Our keyhole-surgery theatres tie up an assistant who only holds and aims the laparoscope. We want a powered holder arm beside the operating table, supplied with the scope optics that suit it, so that the surgeon commands the view.

1. Volume: five a year, from a small precision machine shop. Its mill has three axes and no rotary table. No dedicated moulds or dies.
2. It mounts on the table's 25 x 10 mm side rail, which has a free end and mid-height spacers up to 15 mm high. Height adjusts by at least 50 mm. Whole mass at most 12 kg.
3. The powered part, in any position, stays within 350 x 350 mm in plan and 550 mm in height, excluding the mount and whatever reaches over the patient.
4. It holds the scope up to 400 mm out. Payload is 0.8 kg: scope, optics and camera.
5. It tilts the scope about the incision by at least 40° across and 20° up and down, at 10°/s or more, without levering on the abdominal wall.
6. The view is at least 70° wide. The surgeon can enlarge the picture at least 5:1 within 5 s.
7. It takes our 1/4 inch C-mount camera (38 x 38 x 30 mm), our light cable's M8 x 1 screw plug and a 10 mm theatre support rod. What enters the patient passes a 15 mm port.
8. Everything that moves near the patient comes off without tools for sterilising, in steam at 134 °C or in gas.
9. A 50 N accidental push down on the scope, at the point where it is held, must shift no setting and break nothing. Any hand lever must take 120 N.
10. Supply is isolated 24 V, 40 W at most, from our controller case. On a stop or power loss the scope stays put. The surgeon can also choose to move the arm by hand.

**Design reasoning**

**What the incision allows**

The incision fixes one point of the scope, so aiming needs only two motions. If I hold the scope 102 mm behind the incision, 40° across asks for 2 x 102 x tan 20° = 74 mm of sideways travel there, and 20° up and down asks for 36 mm. Moving that point in an upright plane is enough, provided the scope hangs in a free gimbal and a second gimbal at the incision takes the side force in place of the abdominal wall.

Enlarging 5:1 could be done by pushing the scope in, say from 100 mm to 20 mm off the tissue. That is an 80 mm driven slide over the patient, with a tip that gets dirty. I choose an optical zoom: the tip stays put and the extra drive shrinks to a 10 mm gearmotor.

**Two motors that stay in the box**

A serial arm would carry its second drive, about 0.92 kg, on the first link. At 170 mm that costs 0.92 x 9.81 x 0.17 = 1.5 N m and puts a motor where steam must go. A five-bar linkage leaves both motors at the base. Its cranks are 170 mm, its upper bars 157 mm and its shafts 46 mm apart. Each crank swings 15° either side of 29° outward. With both fully out, the elbows are 282 mm apart, under the 314 mm of two upper bars, so the linkage cannot straighten. The apex covers a diamond about 125 mm wide and 117 mm high, which holds the 74 x 36 mm I need. A third upper bar, an idler and two couplers form two parallelograms that keep the head level.

Shafts at 46 mm rule out a 56 mm motor in line, but a 42.3 mm frame fits. At the lowest corner the apex falls 184 mm per radian of one crank. About 2.3 kg there asks 22.6 N x 0.184 m = 4.2 N m; the bars bring it to an estimated 4.9, and acceleration adds 0.5. Half of the stepper's 0.55 N m through 25:1 at 85% gives 5.8 N m, so the margin is thin and is to be measured. A power-off brake of 0.6 N m holds 0.6 x 25 / 0.85 = 17.6 N m at the crank, and the planetary gearhead can be driven backward by hand when the brakes are lifted. Each shaft has its own absolute encoder.

The boom overhangs the linkage. With 50 N plus 9 N of scope, the moment is 25 N m at 400 mm, boom included, and 31 N m at the full stretch of 506 mm. Each shaft runs in two 6001 bearings 41 mm apart. Even if one shaft took about 33 N m alone, its bearings would see 800 N. The pivot pins are 8 mm, of 420 stainless steel, each bonded in an 8 mm pilot that takes the bending. Even one top pin alone sees about 500 MPa from the 25 N m at 400 mm, against a yield of 600; at full stretch the two must share the load.

**A boom set by hand that a knock must not move**

The boom starts at a 24 mm hard-chromed ball. Simply squeezing the ball between two faces fails: 60 N on the lever gives the M8 x 0.75 screw 5.1 kN, and 2 x 0.15 x 5.1 kN x 12 mm holds 18 N m, where 25 are asked. So I wedge the ball between a cone in a hardened pad and a steeper one in the head block. The normal forces rise to about 8 and 14 kN, and the ball holds about 29 N m. For the full stretch, 80 N on the lever hold 38 N m.

After the ball come three 10 mm rods. Friction alone at elbow and wrist could slip and turn its own screw back, so both lock by face teeth, in steps of 10° and 18°. Their screws have cross pins for a thumb. The wrist is a pair of slit clamps in nickel silver, which slides on steel rods without galling, and it also sets roll and reach.

The last rod ends in an eye with a sprung latch. The gimbal ring snaps in, and a pull on the latch frees the whole lens. Two thumb screws free the linkage from the box.

**Zoom and scope**

The scope has one sapphire lens at its tip and no relay. The zoom behind it is a macro lens that looks down the blackened tube. Two lens cells move together through 20 mm, taking the scale from 0.4x to 2.4x, and the widest view is 80°. A cam slot milled round a tube would need a rotary table, so the cam is a groove of 16 mm lead inside the zoom tube, cut on the lathe like a thread. A round belt turns the tube and slips at about 0.05 N m, so the slots' ends can serve as stops without a sensor.

The scope slides in a 14 mm sleeve. Light fibres of 14 mm² lie between the sleeve's outer tube and its liner.

**Making five a year**

Nearly everything is cut from stock. The linkage is milled from stainless flat bar; the box walls are milled aluminium plates, and dowels line up the three that carry the shafts and drives; pins, rods, cells and tubes are turned. The hood and panels are laser-cut stainless sheet, and only the hood is bent. No piece needs its own mould or die; the post's 16 dimples need a hand indexer. Bought in are the geared steppers, encoders, jaw couplings, bearings, polymer bushes, index plungers, gas spring, lenses, gearmotor and connectors.

The stand is an aluminium column with a T-slot clamp that closes round the rail. A ribbed post gives 60 mm of height in 6 mm steps, and a gas spring in its bore carries the weight while the plunger is pulled.

**Leads, assembly and service**

No cable runs along the linkage. Three plugs enter a plate on the box's side; the camera, zoom and light leads hang free. Shafts, bearings and drives are built up between their walls, then set on the base as one block. The hood lifts off while the socket plate stays with its wiring. The linkage is pinned together on the bench and slides onto the shafts.

**Check against the brief**

- Rail and height: met; the clamp's lips leave 16 mm for the spacers, and the post gives 60 mm of adjustment.
- Mass: about 9.9 kg estimated; to be weighed.
- Envelope: met; 286 x 302 mm in plan with both cranks out, about 495 mm high with the head's lever raised.
- Reach: met, 506 mm.
- Payload: about 0.78 kg with the collar, too near 0.8 to count as met until weighed; the arm is sized for 0.9 kg. With a brass grip collar and 6 mm walls on the zoom bracket, my optics would come to 0.92 kg. A collar of anodised aluminium saves 0.06 kg, and a bracket with 2.5 mm walls and an 8 mm back saves 0.08 kg.
- Tilt: met at the planned boom setting, where an apex path of about 76 x 44 mm tilts the sloping scope over 40° across and 20° up and down; other settings are to be tested. Speed is met, about 14°/s at the slowest corner with cranks at 20°/s.
- View and enlargement: met, 80° and 6:1 in 450° / 110°/s = 4.1 s. The close-up adds size more than detail: at about f/48 the diffraction disc is 2.44 x 0.55 x 48 = 64 µm; the theatres must say whether that suffices. The zoom works with this scope only.
- Camera, plug, rod and port: met; the threads are C-mount and M8 x 1, the rod's clamp has a 10 mm bore and the sleeve is 14 mm.
- Sterilising: removal without tools is met. Lens, motor and camera go in gas. So does the port's ring with its arm, because its acetal collar ages in steam. Repeated cycles are to be tested.
- 50 N push: missed at the wrist, and at the cranks while they move. At rest the cranks hold: at the lowest corner, weight and push ask 4.9 + 9.2 = 14.1 N m of a brake that holds 17.6. In motion the steppers alone hold 11.5 N m and slip above about 36 N; the control must then close the brakes, which is to be worked out. A brake of 0.4 N m would hold 11.8 and give way above about 37 N. The coupling takes 18 N m at most; the gearhead is ordered for as much, which its maker has to confirm. The box has room for brakes up to 33 mm long. The wrist clamp holds 3.9 N m of roll, so the scope's grip must stay within 3.9 / 59 = 66 mm of the second rod's line. The last rod can carry it about 200 mm off, where 59 N ask 11.8 N m, so the clamp must grip four times as hard, for 15.6 N m; a stouter clamp and a longer cross pin are to be worked out. The elbow is to be tested: its screw's 1 kN keeps the teeth shut up to 1 kN x 7.75 mm = 7.8 N m, while at 400 mm of reach 59 N x 234 mm asks 13.8, so the push can pry them open a little. The screw's pull then rises to 13.8 N m / 7.75 mm = 1.8 kN, far below the 12 kN at which an M6 of this steel yields, so the teeth stay in mesh. To keep them shut, a longer cross pin must draw the screw beyond 1.8 kN beforehand. The head holds at 400 mm if friction is 0.15, which is to be tested.
- 120 N on a lever: met for the head's lever; its 5.5 mm root sees about 580 MPa and is hardened, to a yield above 1000. The cross pins at elbow and wrist are to be tested at that load.
- Power: 38 W estimated while moving, with 9 W for each brake; to be tested.
- Stop and hand movement: the stop is met, as the brakes close without power and hold 17.6 N m against the weight's 4.9. Movement by hand is missed: with the brakes lifted, a hand that lets go drops the arm and swings the scope in the patient, so the motors must carry the weight meanwhile; this control is to be worked out. The force to move the arm by hand is to be tested.

**Open points**

The model that follows has none of these changes yet.

- Needed before release: wrist clamp, longer elbow pin, hand control, braking on a push in motion.

design.py (build123d, millimetres) builds the pieces and their assembly, and ends with product, the parts list, where each made piece names the folder of its shop programs. Its other words: bodies: what moves as one, the first standing still; joins: how the copies of a body hold; joints: a tree, each at 0 in the pose drawn; after: joints that move first; holds_by: the pair that keeps a setting, or hand, or load; stops: copies that meet at the end of a range; loops: pins that close a linkage; couples: gears, screws, belts and cables; cables: drawn only; order: each copy with the way it comes from, and how far; show: about six seconds of the product at work; stands: false if it is held, hung or bolted down; mounted: what a wall, door or bench holds; comes_out: pulls right out; yearly: how many are made in a year; spec: the ratings, loads, sizes and flows of such a product; turn: leaves its place by turning; drives: what moves each axis; tools: tool points with their payload; unit: two parts of one bought reducer or screw. Part 1 of 4:

FILE: design.py
"""Five-bar laparoscope manipulator with an optical zoom.

Two stepping motors swing cranks A and B. Their apex moves in an upright plane, and two
parallelograms keep the head level. A boom that is set by hand holds the scope in a free gimbal;
a second gimbal holds it at the incision, so the scope tilts about the port.
"""

from math import asin, copysign, cos, dist, radians, sin, sqrt, tan

from build123d import *


PITCH = {2: 0.4, 3: 0.5, 4: 0.7, 5: 0.8, 6: 1, 8: 1.25}
FINE_PITCH = 1
CLEAR = {3: 3.4, 4: 4.5, 5: 5.5, 6: 6.6, 8: 9}
EDGE = 0.3  # lead-in of turned ends, bores and seats
RUN = 0.04  # play of a running fit, off the shaft
TIGHT = 0.04  # interference of a pressed spigot
GRIP_FIT = 0.02  # a seat for a pin or key is this much under size
END_PLAY, PIVOT_PLAY = 0.1, 0.3  # along one turned fit; along a stack of eyes and bush flanges

# Stand
COLUMN_W, COLUMN_D, COLUMN_WALL, COLUMN_R = 80, 50, 3, 4
COLUMN_FOOT, COLUMN_H = 3, 154
FOOT_PLUG, FOOT_SOCKET_D, FOOT_SOCKET_L = 10, 4, 5
COLUMN_TURN = 67.5  # three of the post's dimples
GUIDE_FLANGE, GUIDE_PLUG, GUIDE_SCREW_DROP, DOG_DROP = 4, 26, 15, 8
PLUG_W, PLUG_D = [side - 2 * COLUMN_WALL - 0.4 for side in (COLUMN_W, COLUMN_D)]  # the tube's raw bore strays by 0.2
POST_D, POST_L, POST_X = 20, 126, -46
POST_HEAD_D, POST_FLANGE_D, POST_FLANGE_T, DIMPLES, DIMPLE_D, DIMPLE_PILOT_D, DIMPLE_PILOT_L = 30, 34, 3, 16, 5, 2, 3.5
POST_KEY_W, POST_KEY_L, POST_KEY_R, POST_KEY_PLAY, POST_DOWN, POST_UP = 6, 20, 6.5, 0.03, 6, 54
GUIDE_KEYWAY_R, DOG_D, DOG_IN, DOG_SCREW_L = POST_KEY_R + POST_KEY_W + 0.3, 4, 2.5, 16
PLUNGER_D, PLUNGER_THREAD_L, PLUNGER_PIN_D, PLUNGER_WASHER_T = 8, 15, 4, 1.6
RIB_PITCH, RIB_COUNT, RIB_GROOVE_W, RIB_GROOVE_D = 6, 18, 4.15, 17
GAS_D, GAS_L, GAS_ROD_D, POST_BORE, POST_BORE_L = 8, 100, 3, 8.2, 65  # the gas spring in the post
RAIL_H, RAIL_T, RAIL_L = 25, 10, 120  # European operating table side rail, 25 x 10
JAW_W, JAW_T, JAW_H, JAW_Z = 50, 32, 60, 18  # rail clamp
JAW_BACK, JAW_TOP, JAW_GAP, JAW_SLOT_T, JAW_SLOT_H = 12, 43, 16, RAIL_T + 0.4, RAIL_H + 0.3
RAIL_KNOB_Y, RAIL_KNOB_Z, RAIL_STUD_L = 9, JAW_TOP - RAIL_H / 2, 100  # its stud passes beside the gas spring
JAW_SCREWS, JAW_BORE_D, JAW_BORE_FLOOR = [(x, z) for x in (-14, 14) for z in (9, 51)], 11, 5.5
NUT_PLATE_W, NUT_PLATE_H, NUT_PLATE_T = 40, 56, 10

# Drive box; x = 0 is its front, z = 0 its underside
BOX_L, BOX_W, BOX_H, BOX_Z = 230, 120, 98, 200
SHEET, BEND_R, BASE_T = 1, 2, 8
RIM_BREAK, SHEET_BREAK = 0.3, 0.2  # edges that a hand meets: the base's rims, and the hood's cut edges
INNER_W, INNER_H = BOX_W - 2 * SHEET, BOX_H - SHEET
SHAFT_SPACING, SHAFT_Z = 46, 73
SHAFT_YS = (-SHAFT_SPACING / 2, SHAFT_SPACING / 2)
FRONT_WALL_X, FRONT_WALL_T = -17, 16  # each wall by its rear face
MID_WALL_X, MID_WALL_T, MID_WALL_W = -60, 10, 112
BRACKET_X, BRACKET_T, BRACKET_W = -100, 8, 92
REAR_WALL_T = 8
ARCH_W, ARCH_H, ARCH_R = 52, 18, 5.5
SOCKET_L, SOCKET_W, SOCKET_H, LOCK_Z, LOCK_STUD_L, LOCK_POINT_D = 44, 48, 16, 15, 50, 1.5
POST_HOLE = POST_HEAD_D + 0.2
SOCKET_SCREWS = [(POST_X + x, y) for x in (-15, 15) for y in (-17, 17)]
FRONT_MID, MID_MID, BRACKET_MID, REAR_MID = FRONT_WALL_X + FRONT_WALL_T / 2, MID_WALL_X + MID_WALL_T / 2, BRACKET_X + BRACKET_T / 2, -BOX_L + REAR_WALL_T / 2
WALL_SCREW_Y, PLATE_SCREW_Y, DOWEL_Y, BRACKET_DOWEL_Y = 48, 38, 36, 26
WALL_SCREWS = [(x, s * WALL_SCREW_Y) for x in (FRONT_MID, MID_MID) for s in (-1, 1)]
PLATE_SCREWS = [(x, s * PLATE_SCREW_Y) for x in (BRACKET_MID, REAR_MID) for s in (-1, 1)]
DOWELS = [(x, s * y) for x, y in ((FRONT_MID, DOWEL_Y), (MID_MID, DOWEL_Y), (BRACKET_MID, BRACKET_DOWEL_Y)) for s in (-1, 1)]
DOWEL_D, DOWEL_L = 4, 14
PANEL_SCREWS = [(-52, 75), (52, 75), (-16, 55), (16, 55), (0, 13)]
HOOD_SIDE_SCREWS = [(-24, BASE_T / 2), (-105, BASE_T / 2), (REAR_MID, 48)]
HOOD_TOP_Y = 38
SOCKETS, SOCKET_HOLE = [(-130, 44), (-160, 44), (-145, 23)], 16.2  # GX16: motors, encoders, supply
INSET_X, INSET_W, INSET_H, INSET_T, INSET_R, INSET_GAP = -161, 96, 71, 2, 3, 0.5  # the sockets' plate
INSET_SCREWS = [(INSET_X + s * 38, BASE_T / 2) for s in (-1, 1)]
BOARD_X, BOARD_Y, BOARD_L, BOARD_W, BOARD_T, BOARD_INSET, STANDOFF_H = -157, 25.5, 92, 60, 1.6, 4.5, 6  # a straight key reaches its screws between and beside the motors
BOARD_HOLES = [(sx * (BOARD_L / 2 - BOARD_INSET), sy * (BOARD_W / 2 - BOARD_INSET)) for sx in (-1, 1) for sy in (-1, 1)]
HEADERS = {"supply": (12, -24), "link": (-10, -24), "encoder A": (31, -14), "encoder B": (37, 12), "brake A": (-39, -12), "brake B": (-39, 8)}
EARTH, BOND, TERMINAL_T, LOCK_WASHER_T = (-108, -20), (-24, -36), 1, 1.2
EARTH_BARREL_D, BOND_BARREL_D = 4.3, 6.4

# Crank drives
BEARING_BORE, BEARING_D, BEARING_W, BEARING_SHOULDER = 12, 28, 8, 22  # 6001-2RS
BEARING_FIT = 0.01  # k6 in the inner ring, H7 round the outer
BEARING_SEAT = BEARING_D + BEARING_FIT
SEAL_D, SEAL_W, SEAL_LIP, SHAFT_HOLE = 22, 5, 2, 13
SHAFT_MID_D, SHAFT_TAIL_D, SHAFT_TAIL_X, SQUARE, SQUARE_CORNERS = 15, 10, -74, 9, 11.5
KEY_W, KEY_L, KEY_DEPTH, HUB_KEYWAY = 3, 10, 1.8, 1.4  # DIN 6885 A
FINGER_X, FINGER_D, FINGER_L = -24, 6, 35
STOP_R, STOP_ANGLE, STOP_PIN_D, STOP_PIN_L, STOP_PIN_IN, PAD_D, PAD_BORE, PAD_L = 25, 34.5, 6, 24, 10, 9.5, 5.5, 12
STOPS = [(y + s * STOP_R * sin(radians(STOP_ANGLE)), SHAFT_Z - STOP_R * cos(radians(STOP_ANGLE))) for y in SHAFT_YS for s in (-1, 1)]
ENCODER_D, ENCODER_W, ENCODER_HUB_D, ENCODER_H, ENCODER_GAP, ENCODER_LIFT = 40.7, 10, 27, 18, 0.3, 0.5
READER_L, READER_H, READER_PITCH, READER_DROP, LEAD_HOLE, WINDOW_D = 35, 25, 28, 37.5, 12, 16
READER_SCREWS = [(y + s * READER_PITCH / 2, SHAFT_Z - READER_DROP) for y in SHAFT_YS for s in (-1, 1)]
COUPLING_D, COUPLING_L, COUPLING_HUB, COUPLING_X = 25, 30, 11, -91
KEY_X = COUPLING_X + COUPLING_L - COUPLING_HUB / 2
FRAME, FRAME_PITCH, PILOT_D = 42.3, 31, 22  # NEMA 17 face
GEARHEAD_L, MOTOR_L, BRAKE_L, BRAKE_D, OUTPUT_L, RATIO = 40, 48, 30, 40, 22, 25
FRAME_HOLES = [(a * FRAME_PITCH / 2, b * FRAME_PITCH / 2) for a in (-1, 1) for b in (-1, 1)]

# Linkage
LOWER_L, UPPER_L = 170, 157
BAR_W, BAR_T, EYE_D, BAR_BLEND, COUPLER_T = 11, 12, 20, 6, 14
HOME, SWING = 29, 15  # the cranks' middle position, outward from upright, and their travel each way
CRANK_A, CRANK_B = -32, 22
PIN_D, BUSH_D, BUSH_L, BUSH_FLANGE_D, FLANGE_T = 8, 10, 5.5, 15, 1
PIN_HEAD_D, PIN_HEAD_H, PIN_PILOT, PIN_THREAD = 16, 3.5, 8, 5
PIN_THREAD_L = COUPLER_T - PIN_PILOT
COUPLER_X, TOP_COUPLER_T = 3, 20  # the top coupler reaches further back, round the ball stud
LAYER = BAR_T + 2 * FLANGE_T
INNER_X = COUPLER_X + COUPLER_T + FLANGE_T
OUTER_X = INNER_X + LAYER
CRANK_A_X = OUTER_X - FLANGE_T - COUPLER_T
LINKAGE_FRONT = OUTER_X + BAR_T + FLANGE_T + PIVOT_PLAY

# Head and boom
BALL_D, NECK_D, BALL_RISE, STUD_SEAT_L, STUD_VENT_D, STUD_PIN_D = 24, 12, 19, 17, 4, 5
SEAT_SLOPE, PRESSER_SLOPE, RELIEF_SLOPE, RELIEF_GAP = 12, 30, 30, 0.15  # the cones round the ball, from their axis
HEAD_R, HEAD_W, HEAD_SHIFT, ROD_RISE, HEAD_TOP, CAP_T, HEAD_BEVEL = 19, 32, 3.5, 4, 17, 8, 1
HEAD_FRONT = HEAD_SHIFT + HEAD_R
SLOT_W, SLOT_ROOF, ROD_SEAT_L = 17, -4, 9
CAP_SCREWS = [(a * 10.5, b * 11) for a in (-1, 1) for b in (-1, 1)]
PRESSER_BOTTOM, PRESSER_ROOF, PRESSER_TOP, PRESSER_PLAY, CLAMP_PITCH, CLAMP_TIP_D = 4.8, 12.3, 16.5, 0.2, 0.75, 5
LEVER_HUB_D, LEVER_HUB_H, LEVER_HUB_Z, LEVER_D, LEVER_SEAT_D, LEVER_L, LEVER_BALL_D = 13, 8.5, 27, 6, 5.5, 76, 11
ROD_D, SPIGOT_D, SPIGOT_L = 10, 9, 10
ROD_SCREW, ROD_SCREW_L, ROD_SCREW_FLANGE_D = 5, 8, 11.8
KNUCKLE_D, FERRULE_D, FERRULE_END, KNUCKLE_FLAT, LAP_BACK = 16, 12, 23, 6, 10.7
REACH_1, REACH_2, REACH_3, TAIL_3, ROD_OVERHANG = 166, 140, 93, 112, 9
HEAD_TURN, HEAD_TILT, LEVER_TURN, ELBOW_BEND, WRIST_ROLL, WRIST_BEND, ROD_ROLL = 6, 23, 186, 50, -125, 18, 103
CLAMP_W, CLAMP_OFFSET, CLAMP_SLIT = 14, 9.5, 1
TOMMY_HEAD_D, TOMMY_PIN_D, TOMMY_PIN_L, TOMMY_PIN_DROP = 12, 4, 35, 4
ELBOW_TEETH, WRIST_TEETH = (15.5, 10, 36, 0.2), (13, 8, 20, 0.3)  # diameter, bore, count, and crest above the pitch plane
TEETH_RISE, TEETH_LIFT = 0.6, 0.75  # the pitch plane above each face; the lift that frees the teeth
TEETH_GAP = 2 * TEETH_RISE
ELBOW_GRIP, WRIST_GRIP, TIP_OUT = 2 * KNUCKLE_FLAT + TEETH_GAP, 2 * CLAMP_W + TEETH_GAP, 0.3
ELBOW_HEAD_H, WRIST_HEAD_H, ELBOW_PIN_TURN, WRIST_PIN_TURN = 20, 8, 260, 195

# Gimbals
ROD_EYE_D, ROD_EYE_T, SWIVEL_D, SWIVEL_BUSH_D, SWIVEL_BUSH_L, SWIVEL_HEAD_D, SWIVEL_HEAD_H, SWIVEL_THREAD_L = 18, 12, 6, 8, 4, 12, 2.5, 8
SWIVEL_L = ROD_EYE_T + 2 * FLANGE_T + PIVOT_PLAY
LATCH_D, LATCH_PITCH, LATCH_SEAT_R, LATCH_THREAD_L, LATCH_PIN_D, LATCH_TIP_R = 6, 0.75, 8, 4, 3, 2.1  # the plunger on the far side of the grip's eye
LATCH_GROOVE_D, LATCH_GROOVE_W, LATCH_LEAD_L, LATCH_LEAD_SLOPE = 4, 3.4, 2, 30
EYE_SEAT = ROD_EYE_T / 2 + FLANGE_T
YOKE_T, YOKE_WALL, YOKE_STEM_W, YOKE_BLEND, YOKE_GAP, YOKE_BEVEL = 7, 5.2, 12, 3.5, 1, 2
GRIP_YOKE_BORE, GRIP_YOKE_D, GRIP_STEM = 46, 57, 31
PORT_YOKE_BORE, PORT_YOKE_D, PORT_STEM = 22, 34, 30
TRUNNION_D, TRUNNION_L, TRUNNION_HEAD_D, TRUNNION_HEAD_H = 3, 2, 7, 2.5
GRIP_SWIVEL, GRIP_TILT, PORT_DISTANCE, PORT_TURN = -45, 8, 102, 40
PORT_ARM_L, PORT_ARM_TURN, PORT_CLAMP_ROLL, PORT_CLAMP_BEND, SUPPORT_L = 32, 180, -56, -90, 120

# Zoom lens; z runs back from the coupling ring's face
LENS_L, BARREL_D = 158, 30
RING_D, RING_L, RING_SEAT, CUP_D, RING_KNOB_Z, RING_STUD_L, RING_POINT_D = 46, 17, 10, 31.75, 4, 10, 1  # standard 31.75 eyepiece cup
RING_GROOVE_Z, RING_GROOVE_W, RING_GROOVE_DEPTH = 9.5, 1.5, 1.25
RING_BORE, RING_LIP_D, RING_ENTRY_D, RING_ENTRY_SHIFT = 32, 27, 32.2, 2  # the lip over the eyecup's flare, and the way in beside it
NOSE_THREAD, TAIL_THREAD, BARREL_FRONT, BARREL_END, LENS_WINDOW_D, LENS_WINDOW_T = 28, 22, 11, 141, 25, 1.5
FOCUS_D, FOCUS_END, FOCUS_KNOB_Z, FOCUS_BORE, FOCUS_BORE_END, GREASE_Z, GREASE_TURNS = 36, 45, 24.5, 24, 43, 38.5, (0, 90)
COLLAR_NECK_D, GRIP_Z, COLLAR_W, COLLAR_TAIL_D, COLLAR_KNOB_Z, BEAD_D, BEAD_Z = 34, 52, 8, 36, 63, 33, 66.5
ZOOM_START, ZOOM_END, ZOOM_TUBE_BORE, ZOOM_CORE_D, ZOOM_BORE = 68, 133, 24, 23.5, 16
FOCUS_LAND_D, ZOOM_LAND_D, LAND_L = 33, 27, 3.5  # each tube runs on a short, unbroken land at either end, which shuts its cam groove in
CAM_LEAD, CAM_W, CAM_DEPTH, CAM_PIN_D, CAM_PIN_OUT = 16, 3.15, 1.2, 3, 1
ZOOM_PIN_Z, ZOOM_TRAVEL, FOCUS_PIN_Z, FOCUS_TRAVEL, ZOOM_PIN_L, FOCUS_PIN_L = 117, 20, 32, 6, 8, 6
COMPENSATOR_PIN_Z = ZOOM_PIN_Z - 2 * CAM_LEAD  # two turns further along the same groove
FOCUS_PIN_TURN = 80  # keeps the lock knobs between the turns of the cam groove
# The scope's one lens (f -6) shrinks an 80 degree field to a small virtual image, and the zoom lens is a macro lens that looks at this image down
# the blackened tube, whose bore is its stop. Five cemented achromats, computed with the scope's lens and both windows, form an optically compensated zoom:
# compensator and zoom lens move together, from 0.4x (f/8) in front to 2.4x at the back. At the wide end the 80 degrees fill the 2.7 height of the
# 1/4 inch sensor. In white light, 50 from the tip and with one setting of the focus, the rms spot is 5 to 14 um across at the wide end, 9 at the middle
# and 16 to 22 at the long end. The two fixed cells are slid to their places on the bench, to take up the lenses' tolerances.
# Each achromat: diameter, focal length, and from the front its three radii, two thicknesses and two glasses
FOCUS_LENS = (22, 55.6, (56.3, -19.8, -77.8), (5.5, 2), ("N-BAF10", "N-SF10"))
COMPENSATOR_LENS = (7, 166, (-65.5, -15.6, -36.8), (1, 3), ("N-F2", "N-BAF10"))
FIELD_LENS = (7, -9.7, (-7.68, -4.78, 70.4), (2, 1), ("N-SF5", "N-LAK9"))
ZOOM_LENS = (7, 10.2, (9.99, -4.5, -12), (3, 1), ("N-BAF10", "N-SF6"))
RELAY_LENS = (7, 14.5, (7.88, -5.1, -25.4), (3, 1), ("N-BAK4", "N-SF10"))
FOCUS_LENS_D, ZOOM_LENS_D, FOCUS_STOP_D, ZOOM_STOP_D, CELL_EDGE = FOCUS_LENS[0], ZOOM_LENS[0], 18, 6.2, 0.2
FOCUS_SEAT_Z, FIELD_SEAT_Z, RELAY_SEAT_Z, ZOOM_SEAT = 24.6, 99.6, 148.2, -0.3  # where each lens rests in its cell; the last from the cam pin
FOCUS_CELL, ZOOM_CELL, FIXED_CELL, ZOOM_SEAT_L, ZOOM_RELIEF_D = (-14.5, 7.5), (-15.5, 3), (-4.1, 1.3), 4.5, 9  # front and back, from the cam pin or from the seat
AIR_HOLE_D, AIR_HOLE_R, AIR_FLAT = 1.5, (ZOOM_BORE + ZOOM_RELIEF_D) / 4, 0.4  # the air's way through each zoom cell and past the focus cell
FIELD_SCREW_Z, RELAY_SCREW_Z = [z - sum(FIXED_CELL) / 2 for z in (FIELD_SEAT_Z, RELAY_SEAT_Z)]
CELL_SCREW_L, GREASE_SCREW_L, RELAY_BORE_Z = 3, 3, 147
KNOB_D, KNOB_H, KNOB_THREAD_L = 6, 5, 7
BAND_Z, BAND_L, BAND_T, BAND_BORE = 83, 16, 1, 29
ADAPTER_D, MOUNT_D, MOUNT_PITCH, MOUNT_L = ZOOM_LAND_D, 25.4, 0.794, 4  # C-mount, 1 inch x 32
C_Z, C_L, C_W, C_H, C_WALL, C_BACK, C_MOUTH = 98, 43, 43, 58, 2.5, 8, 28  # the back wall's front face also keeps the zoom tube in place
ZOOM_MOTOR_D, ZOOM_MOTOR_L, ZOOM_MOTOR_Z, ZOOM_MOTOR_OFFSET, ZOOM_SHAFT_D, ZOOM_SHAFT_L = 10, 34, 112, 23.5, 2, 9
BELT_D, BELT_Z, BELT_SINK, PULLEY_D, PULLEY_W, PULLEY_HUB_D, PULLEY_HUB_L = 2, 104.5, 0.6, 10, 4, 8, 5
PULLEY_RIM_D, PULLEY_ROOT_D, PULLEY_FLANK = 12.5, 9, 20  # a V groove
CAMERA_W, CAMERA_L, GLAND_L, BOOT_L = 38, 30, 18, 22
FOCUS_KNOB_TURN, RING_KNOB_TURN, LIGHT_POST_TURN, BRACKET_TURN = -55, -15, -35, -20

# Short scope and light sleeve, in the zoom lens's coordinates
SCOPE_D, SCOPE_BORE, SCOPE_L, CUP_RIM, CUP_NECK_D, CUP_L = 10, 8, 155, 4, 18, 14
HUB_D, HUB_T = 16, 3  # the bright collar before the eyecup
HUB_THREAD, HUB_SOCKET, CUP_THREAD_L, WINDOW_T, SCOPE_WINDOW_D, SOLDER_GAP = 14, 8, 8, 2, 9, 0.1
TIP_LENS_D, TIP_LENS_T, TIP_LENS_R, TIP_LENS_WAIST, TIP_HOLLOW_D = 8.6, 2.6, 4.6, 0.8, 7.2
SLEEVE_D, SLEEVE_WALL, SLEEVE_L, SLEEVE_BORE, LINER_D = 14, 0.5, 135, 10.2, 12
SLEEVE_HEAD_D, SLEEVE_HEAD_L, SLEEVE_SOCKET, SLEEVE_CAP_D, SLEEVE_CAP_L = 20, 26, 6, 22, 6
CHAMBER_D, CAP_SPIGOT_L, LINER_SOCKET, LINER_TIP_D, LINER_TAPER_L = 16, 4, 1.5, 11, 4
CUP_FRONT, HUB_FRONT, SCOPE_TIP = RING_SEAT - CUP_L, RING_SEAT - CUP_L - HUB_T, RING_SEAT - SCOPE_L
SCOPE_END, SLEEVE_TIP, HEAD_END = HUB_FRONT + HUB_SOCKET, HUB_FRONT - SLEEVE_L, HUB_FRONT - SLEEVE_CAP_L
SLEEVE_END, CHAMBER_END, CUP_FLOOR = HUB_FRONT - SLEEVE_HEAD_L + SLEEVE_SOCKET, HEAD_END - CAP_SPIGOT_L, CUP_FRONT + CUP_THREAD_L + 2 * FINE_PITCH
SLEEVE_KNOB_Z, O_RING_Z, LIGHT_Z = HUB_FRONT - 3, HUB_FRONT - 6.5, HUB_FRONT - 15
SCOPE_GROOVE_D, SCOPE_GROOVE_W = 9.3, 2.5  # takes the tip of the sleeve's knob between 45 degree flanks
O_RING_CORD, O_GROOVE_D, O_GROOVE_W = 1.5, 12.4, 2
SCOPE_LEAD_SLOPE, TIP_LEAD_L, TIP_LEAD_BLEND, TAIL_LEAD_L = 15, 1.5, 2, 0.6  # the scope tube's lead-ins: its tip into that O-ring, to ISO 3601-2, and its tail into the hub
LIGHT_SPIGOT_D, LIGHT_SPIGOT_L, LIGHT_FOOT_D, LIGHT_COLLAR_D, LIGHT_NOSE_D, LIGHT_BORE, LIGHT_FLARE, LIGHT_L = 8, 2, 9, 13, 8, 5, 1, 26
LIGHT_SINK = 1.2  # the spot face under the light post's foot
BOND_GAP = 0.05  # play of a bonded seat

# Standoffs of the board
HEXAGON_STANDOFF_MALE_M = 3  # both threads, major diameter
HEXAGON_STANDOFF_MALE_PITCH = 0.5  # thread pitch
HEXAGON_STANDOFF_MALE_L = 6  # length of the hexagon, the height that it gives
HEXAGON_STANDOFF_MALE_STUD = 6  # stud length
HEXAGON_STANDOFF_MALE_AF = 5.5  # width across flats
HEXAGON_STANDOFF_MALE_DEPTH = 4.5  # female thread depth

LOW = (Align.CENTER, Align.CENTER, Align.MIN)
HIGH = (Align.CENTER, Align.CENTER, Align.MAX)
CUT = Mode.SUBTRACT


# ---------------------------------------------------------------- features that many pieces share

def section(outside, inside=(), edge=EDGE):
    """Half section of a round piece. Each row is (diameter, from z, to z), with a second diameter if it is a cone. Square outer corners are broken by edge."""
    corners = lambda rows: [p for d, a, b, *far in rows for p in ((d / 2, a), ((far or [d])[0] / 2, b))]
    points = corners(outside) + corners(inside or [(0, outside[0][1], outside[-1][2])])[::-1]
    points = [Vector(p) for k, p in enumerate(points) if dist(p, points[k - 1]) > 1e-6]
    broken = []
    for before, p, after in zip(points[-1:] + points, points, points[1:] + points[:1]):
        u, v = p - before, after - p
        if edge and p.X > 0 and min(u.length, v.length) > 2.2 * edge and u.normalized().cross(v.normalized()).Z > 0.99:
            broken += [p - u.normalized() * edge, p + v.normalized() * edge]
        else:
            broken.append(p)
    with BuildSketch(Plane.XZ) as half:
        Polygon(*broken, align=None)
    return half.sketch


def core(d, fine=None):
    """The tap drill of a coarse thread, or of one with a fine pitch."""
    return round(d - (fine or PITCH[d]) + 0.001, 1)


def drilled(d, depth):
    """A blind hole down from z = 0, with the drill's point."""
    with BuildPart() as hole:
        revolve(section([(0, -depth - 0.3 * d, -depth, d), (d, -depth, 0)], edge=0), Axis.Z)
    return hole.part


def tapped(d, depth):
    """A blind thread down from z = 0; the tap drill goes three pitches further."""
    with BuildPart() as hole:
        add(drilled(core(d), depth + 3 * PITCH[d]))
        Cylinder(d / 2, depth, align=HIGH)
    return hole.part


def reamed(d, depth):
    """A blind fit down from z = 0; its drill goes 1.5 further."""
    with BuildPart() as hole:
        add(drilled(round(d - 0.2, 1), depth + 1.5))
        Cylinder(d / 2, depth, align=HIGH)
    return hole.part


def mouth(d):
    """The lead-in of a seat that goes down from z = 0."""
    with BuildPart() as cone:
        Cone(d / 2, d / 2 + EDGE, EDGE, align=HIGH)
    return cone.part


def key_socket(flats, depth):
    """A broached hexagon down from z = 0, with chip room below."""
    with BuildPart() as socket:
        with BuildSketch():
            RegularPolygon(flats / 2, 6, major_radius=False)
        extrude(amount=-depth)
        add(drilled(flats - 0.1, depth + 0.6))
    return socket.part


def dimple():
    """A 90 degree seat for a cone point, down from z = 0."""
    with BuildPart() as seat:
        add(drilled(DIMPLE_PILOT_D, DIMPLE_PILOT_L))
        Cone(0, DIMPLE_D / 2, DIMPLE_D / 2, align=HIGH)
    return seat.part


def tooth_slope(count):
    """How the root of a 90 degree face tooth falls outward from the pitch plane."""
    return tan(radians(90 / count))


def face_teeth(d, bore, count, crest):
    """A ring of radial 90 degree teeth on z = 0. Its gaps lie a quarter pitch off x, so that two such rings mesh face to face."""
    slope = tooth_slope(count)
    with BuildPart() as gap:
        with BuildSketch(Plane.YZ.offset(bore / 4)):
            with Locations((0, TEETH_RISE - slope * bore / 4)):
                Polygon((0, 0), (1.2, 1.2), (-1.2, 1.2), align=None)
        extrude(amount=d / 2, dir=(1, 0, -slope))
    with BuildPart() as ring:
        Cylinder(d / 2, TEETH_RISE + crest, align=LOW)
        Hole(bore / 2)
        with PolarLocations(0, count, start_angle=90 / count):
            add(gap.part, mode=CUT)
    return ring.part


def facing(point, way):
    """The place at point whose z points along way."""
    return Location(Plane(origin=point, z_dir=way))


def radial(r, z, turn=0):
    """The place on a cylinder of radius r whose z points outward."""
    return Rot(0, 0, turn) * Pos(r, 0, z) * Rot(0, 90, 0)


def threaded_end(d, tip, shoulder, pitch=None):
    """Rows of a thread that rises from its tip to a relief under the shoulder."""
    pitch = pitch or PITCH[d]
    relief, root = max(1.1, 1.5 * pitch), round(d - 1.4 * pitch, 1)
    return [(root, tip, tip + (d - root) / 2, d), (d, tip + (d - root) / 2, shoulder - relief), (root, shoulder - relief, shoulder)]


def cam_groove(bore, pin_z, start, end):
    """The turns of a right-hand helical groove in a bore; it passes the +x side at pin_z."""
    with BuildPart() as turn:
        with BuildLine() as path:
            Helix(CAM_LEAD, CAM_LEAD, bore / 2)
        with BuildSketch(Plane.XZ):
            with Locations((bore / 2 + CAM_DEPTH, 0)):
                Rectangle(CAM_DEPTH + 0.5, CAM_W, align=(Align.MAX, Align.CENTER))
        sweep(path=path.wire(), is_frenet=True)
    starts = [pin_z + k * CAM_LEAD for k in range(-5, 5)]
    return [Pos(0, 0, z) * turn.part for z in starts if start - CAM_LEAD - CAM_W / 2 < z < end + CAM_W / 2]


# ---------------------------------------------------------------- stand

FOOT_SCREW_Z = COLUMN_FOOT + FOOT_PLUG / 2
COLUMN_CROSS_HOLES = [(CLEAR[5], 0, COLUMN_H - GUIDE_SCREW_DROP), (CLEAR[5], 0, FOOT_SCREW_Z), (CLEAR[8], RAIL_KNOB_Y, JAW_Z + RAIL_KNOB_Z)]


def make_column():
    with BuildPart() as column:
        with BuildSketch(Plane.XY.offset(COLUMN_FOOT)):
            RectangleRounded(COLUMN_W, COLUMN_D, COLUMN_R)
            RectangleRounded(COLUMN_W - 2 * COLUMN_WALL, COLUMN_D - 2 * COLUMN_WALL, COLUMN_R - COLUMN_WALL, mode=CUT)
        extrude(amount=COLUMN_H - COLUMN_FOOT)
        with Locations(*[facing((0, y, JAW_Z + z), (1, 0, 0)) for y, z in JAW_SCREWS]):
            Cylinder(CLEAR[6] / 2, COLUMN_W, align=LOW, mode=CUT)
        with Locations(facing((0, 0, COLUMN_H - DOG_DROP), (0, -1, 0))):
            Cylinder(CLEAR[6] / 2, COLUMN_D, align=LOW, mode=CUT)
        with Locations(facing((0, 0, COLUMN_H - DOG_DROP), (0, 1, 0))):
            Cylinder(CLEAR[PLUNGER_D] / 2, COLUMN_D, align=LOW, mode=CUT)
        for d, y, z in COLUMN_CROSS_HOLES:
            with Locations(facing((0, y, z), (1, 0, 0))):
                Cylinder(d / 2, COLUMN_W, mode=CUT)
    return column.part


def make_column_foot():
    """Shuts the column and carries the gas spring's rod, in a socket wide enough to spare it side load"""
    with BuildPart() as foot:
        with BuildSketch():
            RectangleRounded(COLUMN_W, COLUMN_D, COLUMN_R)
        extrude(amount=COLUMN_FOOT)
        with BuildSketch(Plane.XY.offset(COLUMN_FOOT)):
            RectangleRounded(PLUG_W, PLUG_D, 3)
        extrude(amount=FOOT_PLUG)
        with Locations((0, 0, COLUMN_FOOT + FOOT_PLUG)):
            Hole(FOOT_SOCKET_D / 2, FOOT_SOCKET_L)
            add(mouth(FOOT_SOCKET_D), mode=CUT)
        with Locations(*[facing((s * PLUG_W / 2, 0, FOOT_SCREW_Z), (s, 0, 0)) for s in (-1, 1)]):
            add(tapped(5, 11), mode=CUT)
    return foot.part


def make_post_guide():
    with BuildPart() as guide:
        with BuildSketch():
            RectangleRounded(COLUMN_W, COLUMN_D, COLUMN_R)
        extrude(amount=GUIDE_FLANGE)
        with BuildSketch():
            RectangleRounded(PLUG_W, PLUG_D, 3)
        extrude(amount=-GUIDE_PLUG)
        Hole(POST_D / 2)
        with Locations((0, 0, GUIDE_FLANGE)):
            add(mouth(POST_D), mode=CUT)
        Box(POST_KEY_W + POST_KEY_PLAY, GUIDE_KEYWAY_R, 3 * GUIDE_PLUG, align=(Align.CENTER, Align.MAX, Align.CENTER), mode=CUT)
        for d, side in ((6, -1), (PLUNGER_D, 1)):
            with Locations(facing((0, 0, -DOG_DROP), (0, side, 0))):
                Cylinder(d / 2, PLUG_D, align=LOW, mode=CUT)
        with Locations(*[facing((s * PLUG_W / 2, 0, -GUIDE_SCREW_DROP), (s, 0, 0)) for s in (-1, 1)]):
            add(tapped(5, 11), mode=CUT)
    return guide.part


POST_KEYWAY = [COLUMN_H - DOG_DROP - BOX_Z + z for z in (-POST_UP - POST_KEY_L / 2, POST_DOWN + POST_KEY_L / 2)]
DIMPLE_PLACES = [radial(POST_HEAD_D / 2, LOCK_Z, 360 * k / DIMPLES) for k in range(DIMPLES)]
POST_END = facing((0, 0, -POST_L), (0, 0, -1))


def make_post():
    """The plunger's pin stands in one of the ring grooves and sets the height; the keyway's ends keep 29 of finger room under the box.
    A gas spring in its bore bears the 85 N that stand on it with 77 to 92 N, so the box floats when the plunger is pulled.
    The box swivels on the head, and its knob's cone point locks it in one of the dimples"""
    top, rows, z = BASE_T + SOCKET_H, [], -POST_L
    for k in range(RIB_COUNT, 0, -1):
        low = -k * RIB_PITCH - RIB_GROOVE_W / 2
        rows += [(POST_D - RUN, z, low), (RIB_GROOVE_D, low, low + RIB_GROOVE_W)]
        z = low + RIB_GROOVE_W
    rows += [(POST_D - RUN, z, -POST_FLANGE_T), (POST_FLANGE_D, -POST_FLANGE_T, 0), (POST_HEAD_D - RUN, 0, top)]
    with BuildPart() as post:
        revolve(section(rows, edge=0), Axis.Z)
        circles = post.edges().filter_by(GeomType.CIRCLE).sort_by(Axis.Z)
        chamfer([circles[0], circles[-1]], EDGE)
        with BuildSketch(Plane.XZ.offset(POST_KEY_R)):
            with Locations((0, sum(POST_KEYWAY) / 2)):
                SlotCenterToCenter(POST_KEYWAY[1] - POST_KEYWAY[0], POST_KEY_W + POST_KEY_PLAY, rotation=90)
        extrude(amount=POST_KEY_W, mode=CUT)
        with Locations(*DIMPLE_PLACES):
            add(dimple(), mode=CUT)
        with Locations(POST_END):
            add([drilled(POST_BORE, POST_BORE_L), mouth(POST_BORE)], mode=CUT)
    return post.part


def make_post_key():
    """The dog screw stands in its hole. It is run in until the key just touches the keyway's floor and is locked there, untightened, so the post still slides"""
    with BuildPart() as key:
        Box(POST_KEY_W, POST_KEY_W, POST_KEY_L)
        with Locations(radial(POST_KEY_W / 2, 0, -90)):
            add(drilled(DOG_D + 0.1, DOG_IN), mode=CUT)
    return key.part


def make_rail_clamp():
    """Slides on from the rail's end and closes round it, above and below; the rail's spacers pass between its lips.
    The knob reaches through the column and presses the rail on both lips"""
    with BuildPart() as clamp:
        with BuildSketch(Plane.XZ):
            RectangleRounded(JAW_W, JAW_H, 3, align=(Align.CENTER, Align.MIN))
        extrude(amount=-JAW_T)
        with BuildSketch(Plane.YZ):
            with Locations((JAW_BACK, JAW_TOP)):
                Rectangle(JAW_SLOT_T, JAW_SLOT_H, align=(Align.MIN, Align.MAX))
            with Locations((JAW_BACK, RAIL_KNOB_Z)):
                Rectangle(JAW_T, JAW_GAP, align=(Align.MIN, Align.CENTER))
        extrude(amount=JAW_W / 2, both=True, mode=CUT)
        with Locations(*[facing((x, JAW_T, z), (0, 1, 0)) for x, z in JAW_SCREWS]):
            CounterBoreHole(CLEAR[6] / 2, JAW_BORE_D / 2, JAW_T - JAW_BORE_FLOOR)
        with Locations(facing((-RAIL_KNOB_Y, 0, RAIL_KNOB_Z), (0, 1, 0))):
            Cylinder(4, JAW_BACK, align=LOW, mode=CUT)
    return clamp.part


def make_nut_plate():
    """Lies in the column, so that the rail clamp's bolts squeeze one solid wall"""
    with BuildPart() as plate:
        with BuildSketch(Plane.XZ.offset(COLUMN_WALL)):
            with Locations((0, JAW_H / 2)):
                RectangleRounded(NUT_PLATE_W, NUT_PLATE_H, 3)
            with Locations(*JAW_SCREWS):
                Circle(3, mode=CUT)
            with Locations((-RAIL_KNOB_Y, RAIL_KNOB_Z)):
                Circle(CLEAR[8] / 2, mode=CUT)
        extrude(amount=NUT_PLATE_T)
    return plate.part


# ---------------------------------------------------------------- drive box

def upright(width, top, radius, bottom=BASE_T, x=0):
    """Outline of a wall that stands across the box, with round upper corners."""
    with BuildSketch(Plane.YZ.offset(x)) as wall:
        with Locations((0, bottom)):
            Rectangle(width, top - bottom, align=(Align.CENTER, Align.MIN))
        fillet(wall.vertices().group_by(Axis.Y)[-1], radius)
    return wall.sketch


def across(x, spots, way=1):
    """Places on a wall's face at x, looking along x."""
    return [facing((x, y, z), (way, 0, 0)) for y, z in spots]


def underfoot(x, spots):
    """Those of the base's holes that lie under the wall at x."""
    return [facing((a, b, BASE_T), (0, 0, -1)) for a, b in spots if a == x]


SHAFT_SPOTS = [(y, SHAFT_Z) for y in SHAFT_YS]
LEAD_SPOTS = [(y, SHAFT_Z - READER_DROP) for y in SHAFT_YS]
BASE_EDGE_SCREWS = [facing((x, s * INNER_W / 2, z), (0, s, 0)) for s, spots in ((-1, HOOD_SIDE_SCREWS + INSET_SCREWS), (1, HOOD_SIDE_SCREWS)) for x, z in spots if z < BASE_T]


def make_base_plate():
    with BuildPart() as base:
        with Locations((-SHEET, 0, 0)):
            Box(BOX_L - SHEET, INNER_W, BASE_T, align=(Align.MAX, Align.CENTER, Align.MIN))
        chamfer(base.edges().filter_by(Axis.Z, reverse=True), RIM_BREAK)
        standoffs = [(BOARD_X + x, BOARD_Y + y) for x, y in BOARD_HOLES]
        open_holes = (DOWEL_D - GRIP_FIT, DOWELS), (3, standoffs), (5, [EARTH, BOND])
        for d, spots in ((CLEAR[5], WALL_SCREWS), (CLEAR[4], PLATE_SCREWS), (CLEAR[6], SOCKET_SCREWS), (POST_HOLE, [(POST_X, 0)]), *open_holes):
            with Locations(*spots):
                Hole(d / 2)
        for d, spots in open_holes:
            with Locations(*[facing((x, y, 0), (0, 0, -1)) for x, y in spots]):
                add(mouth(d), mode=CUT)
        with Locations(*BASE_EDGE_SCREWS):
            add(tapped(4, 9), mode=CUT)
    return base.part


def make_post_socket():
    with BuildPart() as socket:
        with BuildSketch(Plane.XY.offset(BASE_T)):
            with Locations((POST_X, 0)):
                RectangleRounded(SOCKET_L, SOCKET_W, 3)
                Circle(POST_HEAD_D / 2, mode=CUT)
            with Locations(*SOCKET_SCREWS):
                Circle(3, mode=CUT)
        extrude(amount=SOCKET_H)
        with Locations(facing((POST_X, 0, BASE_T), (0, 0, -1))):
            add(mouth(POST_HEAD_D), mode=CUT)
        with Locations(facing((POST_X, 0, LOCK_Z), (0, -1, 0))):
            Cylinder(3, SOCKET_W, align=LOW, mode=CUT)
    return socket.part


def make_front_wall():
    with BuildPart() as wall:
        extrude(upright(INNER_W, INNER_H, BEND_R + 0.5, x=FRONT_WALL_X), FRONT_WALL_T, dir=(1, 0, 0))
        with Locations(*across(FRONT_WALL_X, SHAFT_SPOTS, -1)):
            Hole(SHAFT_HOLE / 2)
            Hole(SEAL_D / 2, FRONT_WALL_T - SEAL_LIP)
            Hole(BEARING_SEAT / 2, BEARING_W)
            add(mouth(BEARING_SEAT), mode=CUT)
        with Locations(*across(FRONT_WALL_X, STOPS, -1)):
            add(reamed(STOP_PIN_D - GRIP_FIT, STOP_PIN_IN + 1), mode=CUT)
        with Locations(*across(-SHEET, PANEL_SCREWS)):
            add(tapped(4, 9), mode=CUT)
        with Locations(*underfoot(FRONT_MID, WALL_SCREWS)):
            add(tapped(5, 14), mode=CUT)
        with Locations(*underfoot(FRONT_MID, DOWELS)):
            add(reamed(DOWEL_D + GRIP_FIT, DOWEL_L - BASE_T + 1.5), mode=CUT)
    return wall.part


def make_bearing_wall():
    face = MID_WALL_X + MID_WALL_T
    with BuildPart() as wall:
        extrude(upright(MID_WALL_W, INNER_H - 1, 6, x=MID_WALL_X), MID_WALL_T, dir=(1, 0, 0))
        extrude(upright(ARCH_W, BASE_T + ARCH_H, ARCH_R, x=MID_WALL_X), MID_WALL_T, dir=(1, 0, 0), mode=CUT)
        with Locations(*across(face, SHAFT_SPOTS)):
            CounterBoreHole(BEARING_SHOULDER / 2, BEARING_SEAT / 2, BEARING_W + END_PLAY)  # the outer rings slide, so the dowels alone space the walls
            add(mouth(BEARING_SEAT), mode=CUT)
        with Locations(*across(face, READER_SCREWS)):
            Hole(CLEAR[3] / 2)
        with Locations(*across(face, LEAD_SPOTS)):  # reamed with the seats: each reader's pilot sets its air gap
            Hole(LEAD_HOLE / 2)
            add(mouth(LEAD_HOLE), mode=CUT)
        with Locations(*underfoot(MID_MID, WALL_SCREWS)):
            add(tapped(5, 14), mode=CUT)
        with Locations(*underfoot(MID_MID, DOWELS)):
            add(reamed(DOWEL_D + GRIP_FIT, DOWEL_L - BASE_T + 1.5), mode=CUT)
    return wall.part


def make_motor_bracket():
    with BuildPart() as bracket:
        extrude(upright(BRACKET_W, INNER_H - 1, 4, x=BRACKET_X), BRACKET_T, dir=(1, 0, 0))
        with Locations(*across(BRACKET_X, SHAFT_SPOTS, -1)):
            Hole(PILOT_D / 2 + GRIP_FIT)
            add(mouth(PILOT_D + 2 * GRIP_FIT), mode=CUT)
            with Locations(*FRAME_HOLES):
                Hole(CLEAR[3] / 2)
        with Locations(*across(BRACKET_X, LEAD_SPOTS, -1)):
            Hole(WINDOW_D / 2)
        with Locations(*underfoot(BRACKET_MID, PLATE_SCREWS)):
            add(tapped(4, 10), mode=CUT)
        with Locations(*underfoot(BRACKET_MID, DOWELS)):
            add(reamed(DOWEL_D + GRIP_FIT, DOWEL_L - BASE_T + 1.5), mode=CUT)
    return bracket.part


def make_rear_wall():
    with BuildPart() as wall:
        extrude(upright(INNER_W, INNER_H, BEND_R + 0.5, x=-BOX_L), REAR_WALL_T, dir=(1, 0, 0))
        with Locations(*underfoot(REAR_MID, PLATE_SCREWS)):
            add(tapped(4, 10), mode=CUT)
        for s in (-1, 1):
            with Locations(facing((REAR_MID, s * INNER_W / 2, HOOD_SIDE_SCREWS[-1][1]), (0, s, 0)), Pos(REAR_MID, s * HOOD_TOP_Y, INNER_H)):
                add(tapped(4, 9), mode=CUT)
    return wall.part


def inset_outline(grow=0.0):
    """The sockets' plate as it lies on the box's near side."""
    with BuildSketch(Plane.XZ.offset(INNER_W / 2)) as inset:
        with Locations((INSET_X, 0)):
            Rectangle(INSET_W + 2 * grow, INSET_H + grow, align=(Align.CENTER, Align.MIN))
        fillet(inset.vertices().group_by(Axis.Y)[-1], INSET_R + grow)
    return inset.sketch


def make_socket_plate():
    """It stays on the base with all the wiring when the hood is lifted."""
    with BuildPart() as plate:
        extrude(inset_outline(), INSET_T, dir=(0, -1, 0))
        for d, spots in ((SOCKET_HOLE, SOCKETS), (CLEAR[4], INSET_SCREWS)):
            with Locations(*[facing((x, 0, z), (0, 1, 0)) for x, z in spots]):
                Hole(d / 2, BOX_W)
    return plate.part


def make_hood():
    """Its cut edges are broken on both sides of the sheet."""
    with BuildPart() as hood:
        extrude(upright(BOX_W, BOX_H, BEND_R + SHEET, 0, -BOX_L), BOX_L - SHEET, dir=(1, 0, 0))
        extrude(upright(INNER_W, INNER_H, BEND_R, 0, -BOX_L), BOX_L, dir=(1, 0, 0), mode=CUT)
        extrude(inset_outline(INSET_GAP), SHEET, dir=(0, -1, 0), mode=CUT)
        bend_lines = hood.edges().filter_by(Axis.X).filter_by_position(Axis.Z, INNER_H - 2 * BEND_R, BOX_H + SHEET)
        chamfer(hood.edges().filter_by(lambda e: e.length > 2 * SHEET) - bend_lines, SHEET_BREAK)
        with Locations(*[facing((x, 0, z), (0, 1, 0)) for x, z in HOOD_SIDE_SCREWS], *[Pos(REAR_MID, s * HOOD_TOP_Y, BOX_H) for s in (-1, 1)]):
            Hole(CLEAR[4] / 2)
        with Locations(facing((POST_X, -BOX_W / 2, LOCK_Z), (0, -1, 0))):
            Hole(CLEAR[6] / 2, SHEET)
    return hood.part


def make_front_panel():
    with BuildPart() as panel:
        extrude(upright(BOX_W, BOX_H, BEND_R + SHEET, 0, -SHEET), SHEET, dir=(1, 0, 0))
        with Locations(*across(0, SHAFT_SPOTS)):
            Hole(SHAFT_HOLE / 2)
        with Locations(*across(0, PANEL_SCREWS)):
            Hole(CLEAR[4] / 2)
    return panel.part


def shaft(hub_x, hub_end, finger_turn, *stub):
    """z is the box's x and the crank points along +x. A square drives the crank and a key the coupling. Hardened and ground"""
    seat, track = BEARING_BORE + BEARING_FIT, BEARING_BORE - RUN  # the bearing passes freely over the seal's track
    rear, front, end = MID_WALL_X + MID_WALL_T, FRONT_WALL_X + BEARING_W, stub[0][2] if stub else hub_end
    with BuildPart() as piece:
        revolve(section([(SHAFT_TAIL_D, SHAFT_TAIL_X, rear - BEARING_W - 1), (seat, rear - BEARING_W - 1, rear), (SHAFT_MID_D, rear, FRONT_WALL_X), (seat, FRONT_WALL_X, front),
                         (track, front, hub_x - 1), (track, hub_x - 1, hub_x, SQUARE_CORNERS), (SQUARE_CORNERS, hub_x, hub_end), *stub], edge=0.4), Axis.Z)
        with BuildSketch(Plane.XY.offset(hub_x)):
            Circle(BEARING_BORE)
            Rectangle(SQUARE - RUN, SQUARE - RUN, mode=CUT)
        extrude(amount=hub_end - hub_x, mode=CUT)
        with Locations((0, 0, end)):
            add(tapped(4, 11), mode=CUT)
        with BuildSketch(Plane.YZ.offset(KEY_DEPTH - SHAFT_TAIL_D / 2)):
            with Locations((0, KEY_X)):
                SlotOverall(KEY_L, KEY_W - GRIP_FIT, rotation=90)
        extrude(amount=-KEY_W, mode=CUT)
        with Locations(radial(0, FINGER_X, finger_turn)):
            Hole((FINGER_D + 0.03) / 2)
    return piece.part


def make_shaft_a():
    step = OUTER_X - FLANGE_T
    return shaft(CRANK_A_X, step, -HOME, (PIN_D - RUN, step, LINKAGE_FRONT))


def make_shaft_b():
    return shaft(OUTER_X, OUTER_X + BAR_T - PIVOT_PLAY, HOME)

def make_stop_pad():
    """Stretched over its pin"""
    with BuildPart() as pad:
        Cylinder(PAD_D / 2, PAD_L, align=LOW)
        Hole(PAD_BORE / 2)
    return pad.part


def make_interface_board():
    with BuildPart() as board:
        with BuildSketch():
            RectangleRounded(BOARD_L, BOARD_W, 2)
            with Locations(*BOARD_HOLES):
                Circle(1.6, mode=CUT)
        extrude(amount=BOARD_T)
    return board.part


# ---------------------------------------------------------------- linkage

def bar_outline(length):
    with BuildSketch() as outline:
        Rectangle(length, BAR_W, align=(Align.MIN, Align.CENTER))
        with Locations((0, 0), (length, 0)):
            Circle(EYE_D / 2)
        fillet(outline.vertices().filter_by(lambda v: abs(abs(v.Y) - BAR_W / 2) < 0.01), BAR_BLEND)
    return outline.sketch


def pin_seat(through=COUPLER_T):
    """Down from z = 0: the pilot, in which a pivot pin is bonded and which takes its bending, and the thread that draws it home."""
    with BuildPart() as seat:
        Cylinder(PIN_THREAD / 2, through, align=HIGH)
        Cylinder(PIN_D / 2, PIN_PILOT, align=HIGH)
        add(mouth(PIN_D))
    return seat.part


def bush_seat():
    """Through a bar, with a lead-in at each face."""
    with BuildPart() as seat:
        Cylinder(BUSH_D / 2, BAR_T, align=LOW)
        with Locations(Pos(0, 0, BAR_T), Rot(0, 180, 0)):
            add(mouth(BUSH_D))
    return seat.part


def square_bore(length):
    """Through a crank, with a lead-in toward the box."""
    with BuildPart() as bore:
        with BuildSketch():
            RectangleRounded(SQUARE, SQUARE, 1)
        extrude(amount=length)
        with Locations(Rot(0, 180, 0)):
            add(mouth(SQUARE + 0.1))
    return bore.part


def make_crank_a():
    with BuildPart() as crank:
        extrude(bar_outline(LOWER_L), COUPLER_T)
        add(square_bore(COUPLER_T), mode=CUT)
        with Locations((LOWER_L, 0, COUPLER_T)):
            add(pin_seat(), mode=CUT)
    return crank.part


def make_crank_b():
    with BuildPart() as crank:
        extrude(bar_outline(LOWER_L), BAR_T)
        add(square_bore(BAR_T), mode=CUT)
        with Locations((LOWER_L, 0)):
            add(bush_seat(), mode=CUT)
    return crank.part


def bushed_bar(length):
    with BuildPart() as bar:
        extrude(bar_outline(length), BAR_T)
        with Locations((0, 0), (length, 0)):
            add(bush_seat(), mode=CUT)
    return bar.part


def make_idler_bar():
    return bushed_bar(LOWER_L)


def make_upper_bar():
    return bushed_bar(UPPER_L)


def make_elbow_coupler():
    with BuildPart() as coupler:
        extrude(bar_outline(SHAFT_SPACING), COUPLER_T)
        with Locations((0, 0, COUPLER_T), (SHAFT_SPACING, 0, COUPLER_T)):
            add(pin_seat(), mode=CUT)
    return coupler.part


STUD_SEAT = facing((SHAFT_SPACING / 2, EYE_D / 2, TOP_COUPLER_T / 2), (0, 1, 0))


def make_top_coupler():
    """The ball stud is bonded in a deep, vented seat, which takes its bending; a cross pin takes its torque"""
    with BuildPart() as coupler:
        with BuildSketch():
            with Locations((SHAFT_SPACING / 2, 0)):
                SlotCenterToCenter(SHAFT_SPACING, EYE_D)
        extrude(amount=TOP_COUPLER_T)
        with Locations((0, 0, TOP_COUPLER_T), (SHAFT_SPACING, 0, TOP_COUPLER_T)):
            add(pin_seat(TOP_COUPLER_T), mode=CUT)
        with Locations(STUD_SEAT):
            CounterBoreHole(STUD_VENT_D / 2, NECK_D / 2, STUD_SEAT_L)
            add(mouth(NECK_D), mode=CUT)
        with Locations((SHAFT_SPACING / 2, 0)):
            Hole((STUD_PIN_D - GRIP_FIT) / 2)
    return coupler.part


def pivot_pin(layers):
    """z = 0 is the shoulder that is drawn tight."""
    length = PIN_PILOT + layers * LAYER + PIVOT_PLAY
    with BuildPart() as pin:
        revolve(section([*threaded_end(PIN_THREAD, -PIN_THREAD_L, 0), (PIN_D - RUN, 0, length), (PIN_HEAD_D, length, length + PIN_HEAD_H)]), Axis.Z)
        with Locations((0, 0, length + PIN_HEAD_H)):
            add(key_socket(4, 2.5), mode=CUT)
    return pin.part


def make_long_pivot_pin():
    return pivot_pin(2)


def make_short_pivot_pin():
    return pivot_pin(1)


# ---------------------------------------------------------------- head and boom

BALL_R, STUD_PIN_Z = (BALL_D - RUN) / 2, -BALL_RISE - EYE_D / 2


def make_ball_stud():
    """z = 0 is the ball's centre. Its shank runs into the seat at the neck's full size; hard chrome keeps the ball from galling."""
    with BuildPart() as stud:
        revolve(section([(NECK_D - RUN, -BALL_RISE - STUD_SEAT_L, 0)]), Axis.Z)
        Sphere(BALL_R)
        with Locations(radial(0, STUD_PIN_Z)):
            Hole((STUD_PIN_D + 0.03) / 2)
    return stud.part


def cone_d(slope, z, gap=0.0):
    """A cone that touches the ball, or passes it by gap, this far from the ball's centre toward its apex."""
    return 2 * (BALL_R + gap - z * sin(radians(slope))) / cos(radians(slope))


def cone_z(slope, d, gap=0.0):
    """How far from the ball's centre that cone is d across."""
    return (BALL_R + gap - d / 2 * cos(radians(slope))) / sin(radians(slope))


SEAT_TOP, RELIEF_END = cone_z(SEAT_SLOPE, BALL_D), cone_z(RELIEF_SLOPE, SLOT_W - 1, RELIEF_GAP)
SEAT_END = (cone_d(RELIEF_SLOPE, 0, RELIEF_GAP) - cone_d(SEAT_SLOPE, 0)) / 2 / (tan(radians(RELIEF_SLOPE)) - tan(radians(SEAT_SLOPE)))


def head_outline(top):
    with BuildSketch(Plane.XZ) as side:
        with Locations((HEAD_SHIFT, ROD_RISE)):
            Circle(HEAD_R)
            Rectangle(2 * HEAD_R, 2 * HEAD_R, align=(Align.CENTER, Align.MIN))
        with Locations((0, top)):
            Rectangle(4 * HEAD_R, 2 * HEAD_R, align=(Align.CENTER, Align.MIN), mode=CUT)
    return side.sketch


def make_head_block():
    """The origin is the centre of the ball. It wedges in a steep cone, which is a closed ring above the slot in which the stud's neck swings.
    The first rod is pressed to the floor of a blind seat."""
    with BuildPart() as block:
        extrude(head_outline(HEAD_TOP), HEAD_W / 2, both=True)
        chamfer(block.edges().filter_by(Axis.Y, reverse=True).filter_by(Axis.X, reverse=True), HEAD_BEVEL)
        revolve(section([(SLOT_W - 1, -RELIEF_END, -SEAT_END, cone_d(SEAT_SLOPE, SEAT_END)), (BALL_D, -SEAT_TOP, HEAD_TOP)], edge=0), Axis.Z, mode=CUT)
        with BuildSketch(Plane.XY.offset(SLOT_ROOF)):
            with Locations((HEAD_R, 0)):
                SlotCenterToCenter(2 * HEAD_R, SLOT_W)
        extrude(amount=-HEAD_R, mode=CUT)
        with Locations(radial(HEAD_FRONT, ROD_RISE)):
            Hole((ROD_D - TIGHT) / 2, ROD_SEAT_L)
        with Locations(*[(x, y, HEAD_TOP) for x, y in CAP_SCREWS]):
            add(tapped(4, 10), mode=CUT)
    return block.part


def make_head_cap():
    with BuildPart() as cap:
        with Locations((HEAD_SHIFT, 0, 0)):
            Box(2 * HEAD_R, HEAD_W, CAP_T, align=LOW)
        chamfer(cap.edges().filter_by(Axis.Z), HEAD_BEVEL)
        Hole(4)  # M8 x 0.75 for the clamp screw
        with Locations(*[(x, y, CAP_T) for x, y in CAP_SCREWS]):
            CounterSinkHole(CLEAR[4] / 2, 4.48, counter_sink_angle=90)
    return cap.part


def make_pressure_pad():
    """Its cone wedges on the ball. Hardened"""
    hollow = (cone_d(PRESSER_SLOPE, PRESSER_BOTTOM), PRESSER_BOTTOM, PRESSER_ROOF, cone_d(PRESSER_SLOPE, PRESSER_ROOF))
    with BuildPart() as pad:
        revolve(section([(BALL_D - PRESSER_PLAY, PRESSER_BOTTOM, PRESSER_TOP)], [hollow, (0, PRESSER_ROOF, PRESSER_TOP)]), Axis.Z)
    return pad.part


def make_clamp_screw():
    """Its M8 x 0.75 thread runs out under the hub, with no relief to weaken it."""
    with BuildPart() as screw:
        revolve(section([(CLAMP_TIP_D, PRESSER_TOP, PRESSER_TOP + 1, 8), (8, PRESSER_TOP + 1, LEVER_HUB_Z), (LEVER_HUB_D, LEVER_HUB_Z, LEVER_HUB_Z + LEVER_HUB_H)]), Axis.Z)
        with Locations(radial(0, LEVER_HUB_Z + LEVER_HUB_H / 2)):
            Hole(LEVER_SEAT_D / 2)
    return screw.part


def make_clamp_lever():
    """z = 0 is the shoulder at the hub. Hardened, with a ground seat: 120 N at the ball bends it with 580 MPa."""
    with BuildPart() as lever:
        revolve(section([(LEVER_SEAT_D + GRIP_FIT, 0.5 - LEVER_HUB_D, 0), (LEVER_D, 0, LEVER_L), (4, LEVER_L, LEVER_L + 5.5)]), Axis.Z)
    return lever.part


def rod(length, end, seat=(SPIGOT_D + TIGHT, SPIGOT_L)):
    """z = 0 is the mouth of the seat that it is pressed into; the far end is a spigot, or tapped, or eased. What is pressed in is knurled"""
    d, deep = seat
    far = {"spigot": [(ROD_D, 0, length), (SPIGOT_D + TIGHT, length, length + SPIGOT_L)], "tapped": [(ROD_D, 0, length)], "eased": [(ROD_D, 0, length - 1), (ROD_D, length - 1, length, ROD_D - 2)]}[end]
    with BuildPart() as piece:
        revolve(section([(d - 1, -deep, 1 - deep, d), (d, 1 - deep, 0), *far]), Axis.Z)
        if end == "tapped":
            with Locations((0, 0, length)):
                add(tapped(ROD_SCREW, ROD_SCREW_L + 1.5), mode=CUT)
    return piece.part


def make_first_rod():
    return rod(REACH_1 - HEAD_FRONT - FERRULE_END, "spigot", (ROD_D, ROD_SEAT_L))


def make_second_rod():
    return rod(REACH_2 + ROD_OVERHANG - FERRULE_END, "tapped")


def make_third_rod():
    return rod(REACH_3 + TAIL_3 - FERRULE_END, "tapped")


def make_port_arm():
    return rod(PORT_ARM_L + ROD_OVERHANG - FERRULE_END + CLAMP_W / 2, "eased")


def ball_end(d):
    """A ball with a ferrule for a rod's spigot at -z."""
    floor = SPIGOT_L + 0.5 - FERRULE_END
    with BuildPart() as end:
        revolve(section([(FERRULE_D, -FERRULE_END, 0)], [(SPIGOT_D, -FERRULE_END, floor), (0, floor, 0)]), Axis.Z)
        Sphere(d / 2)
    return end.part
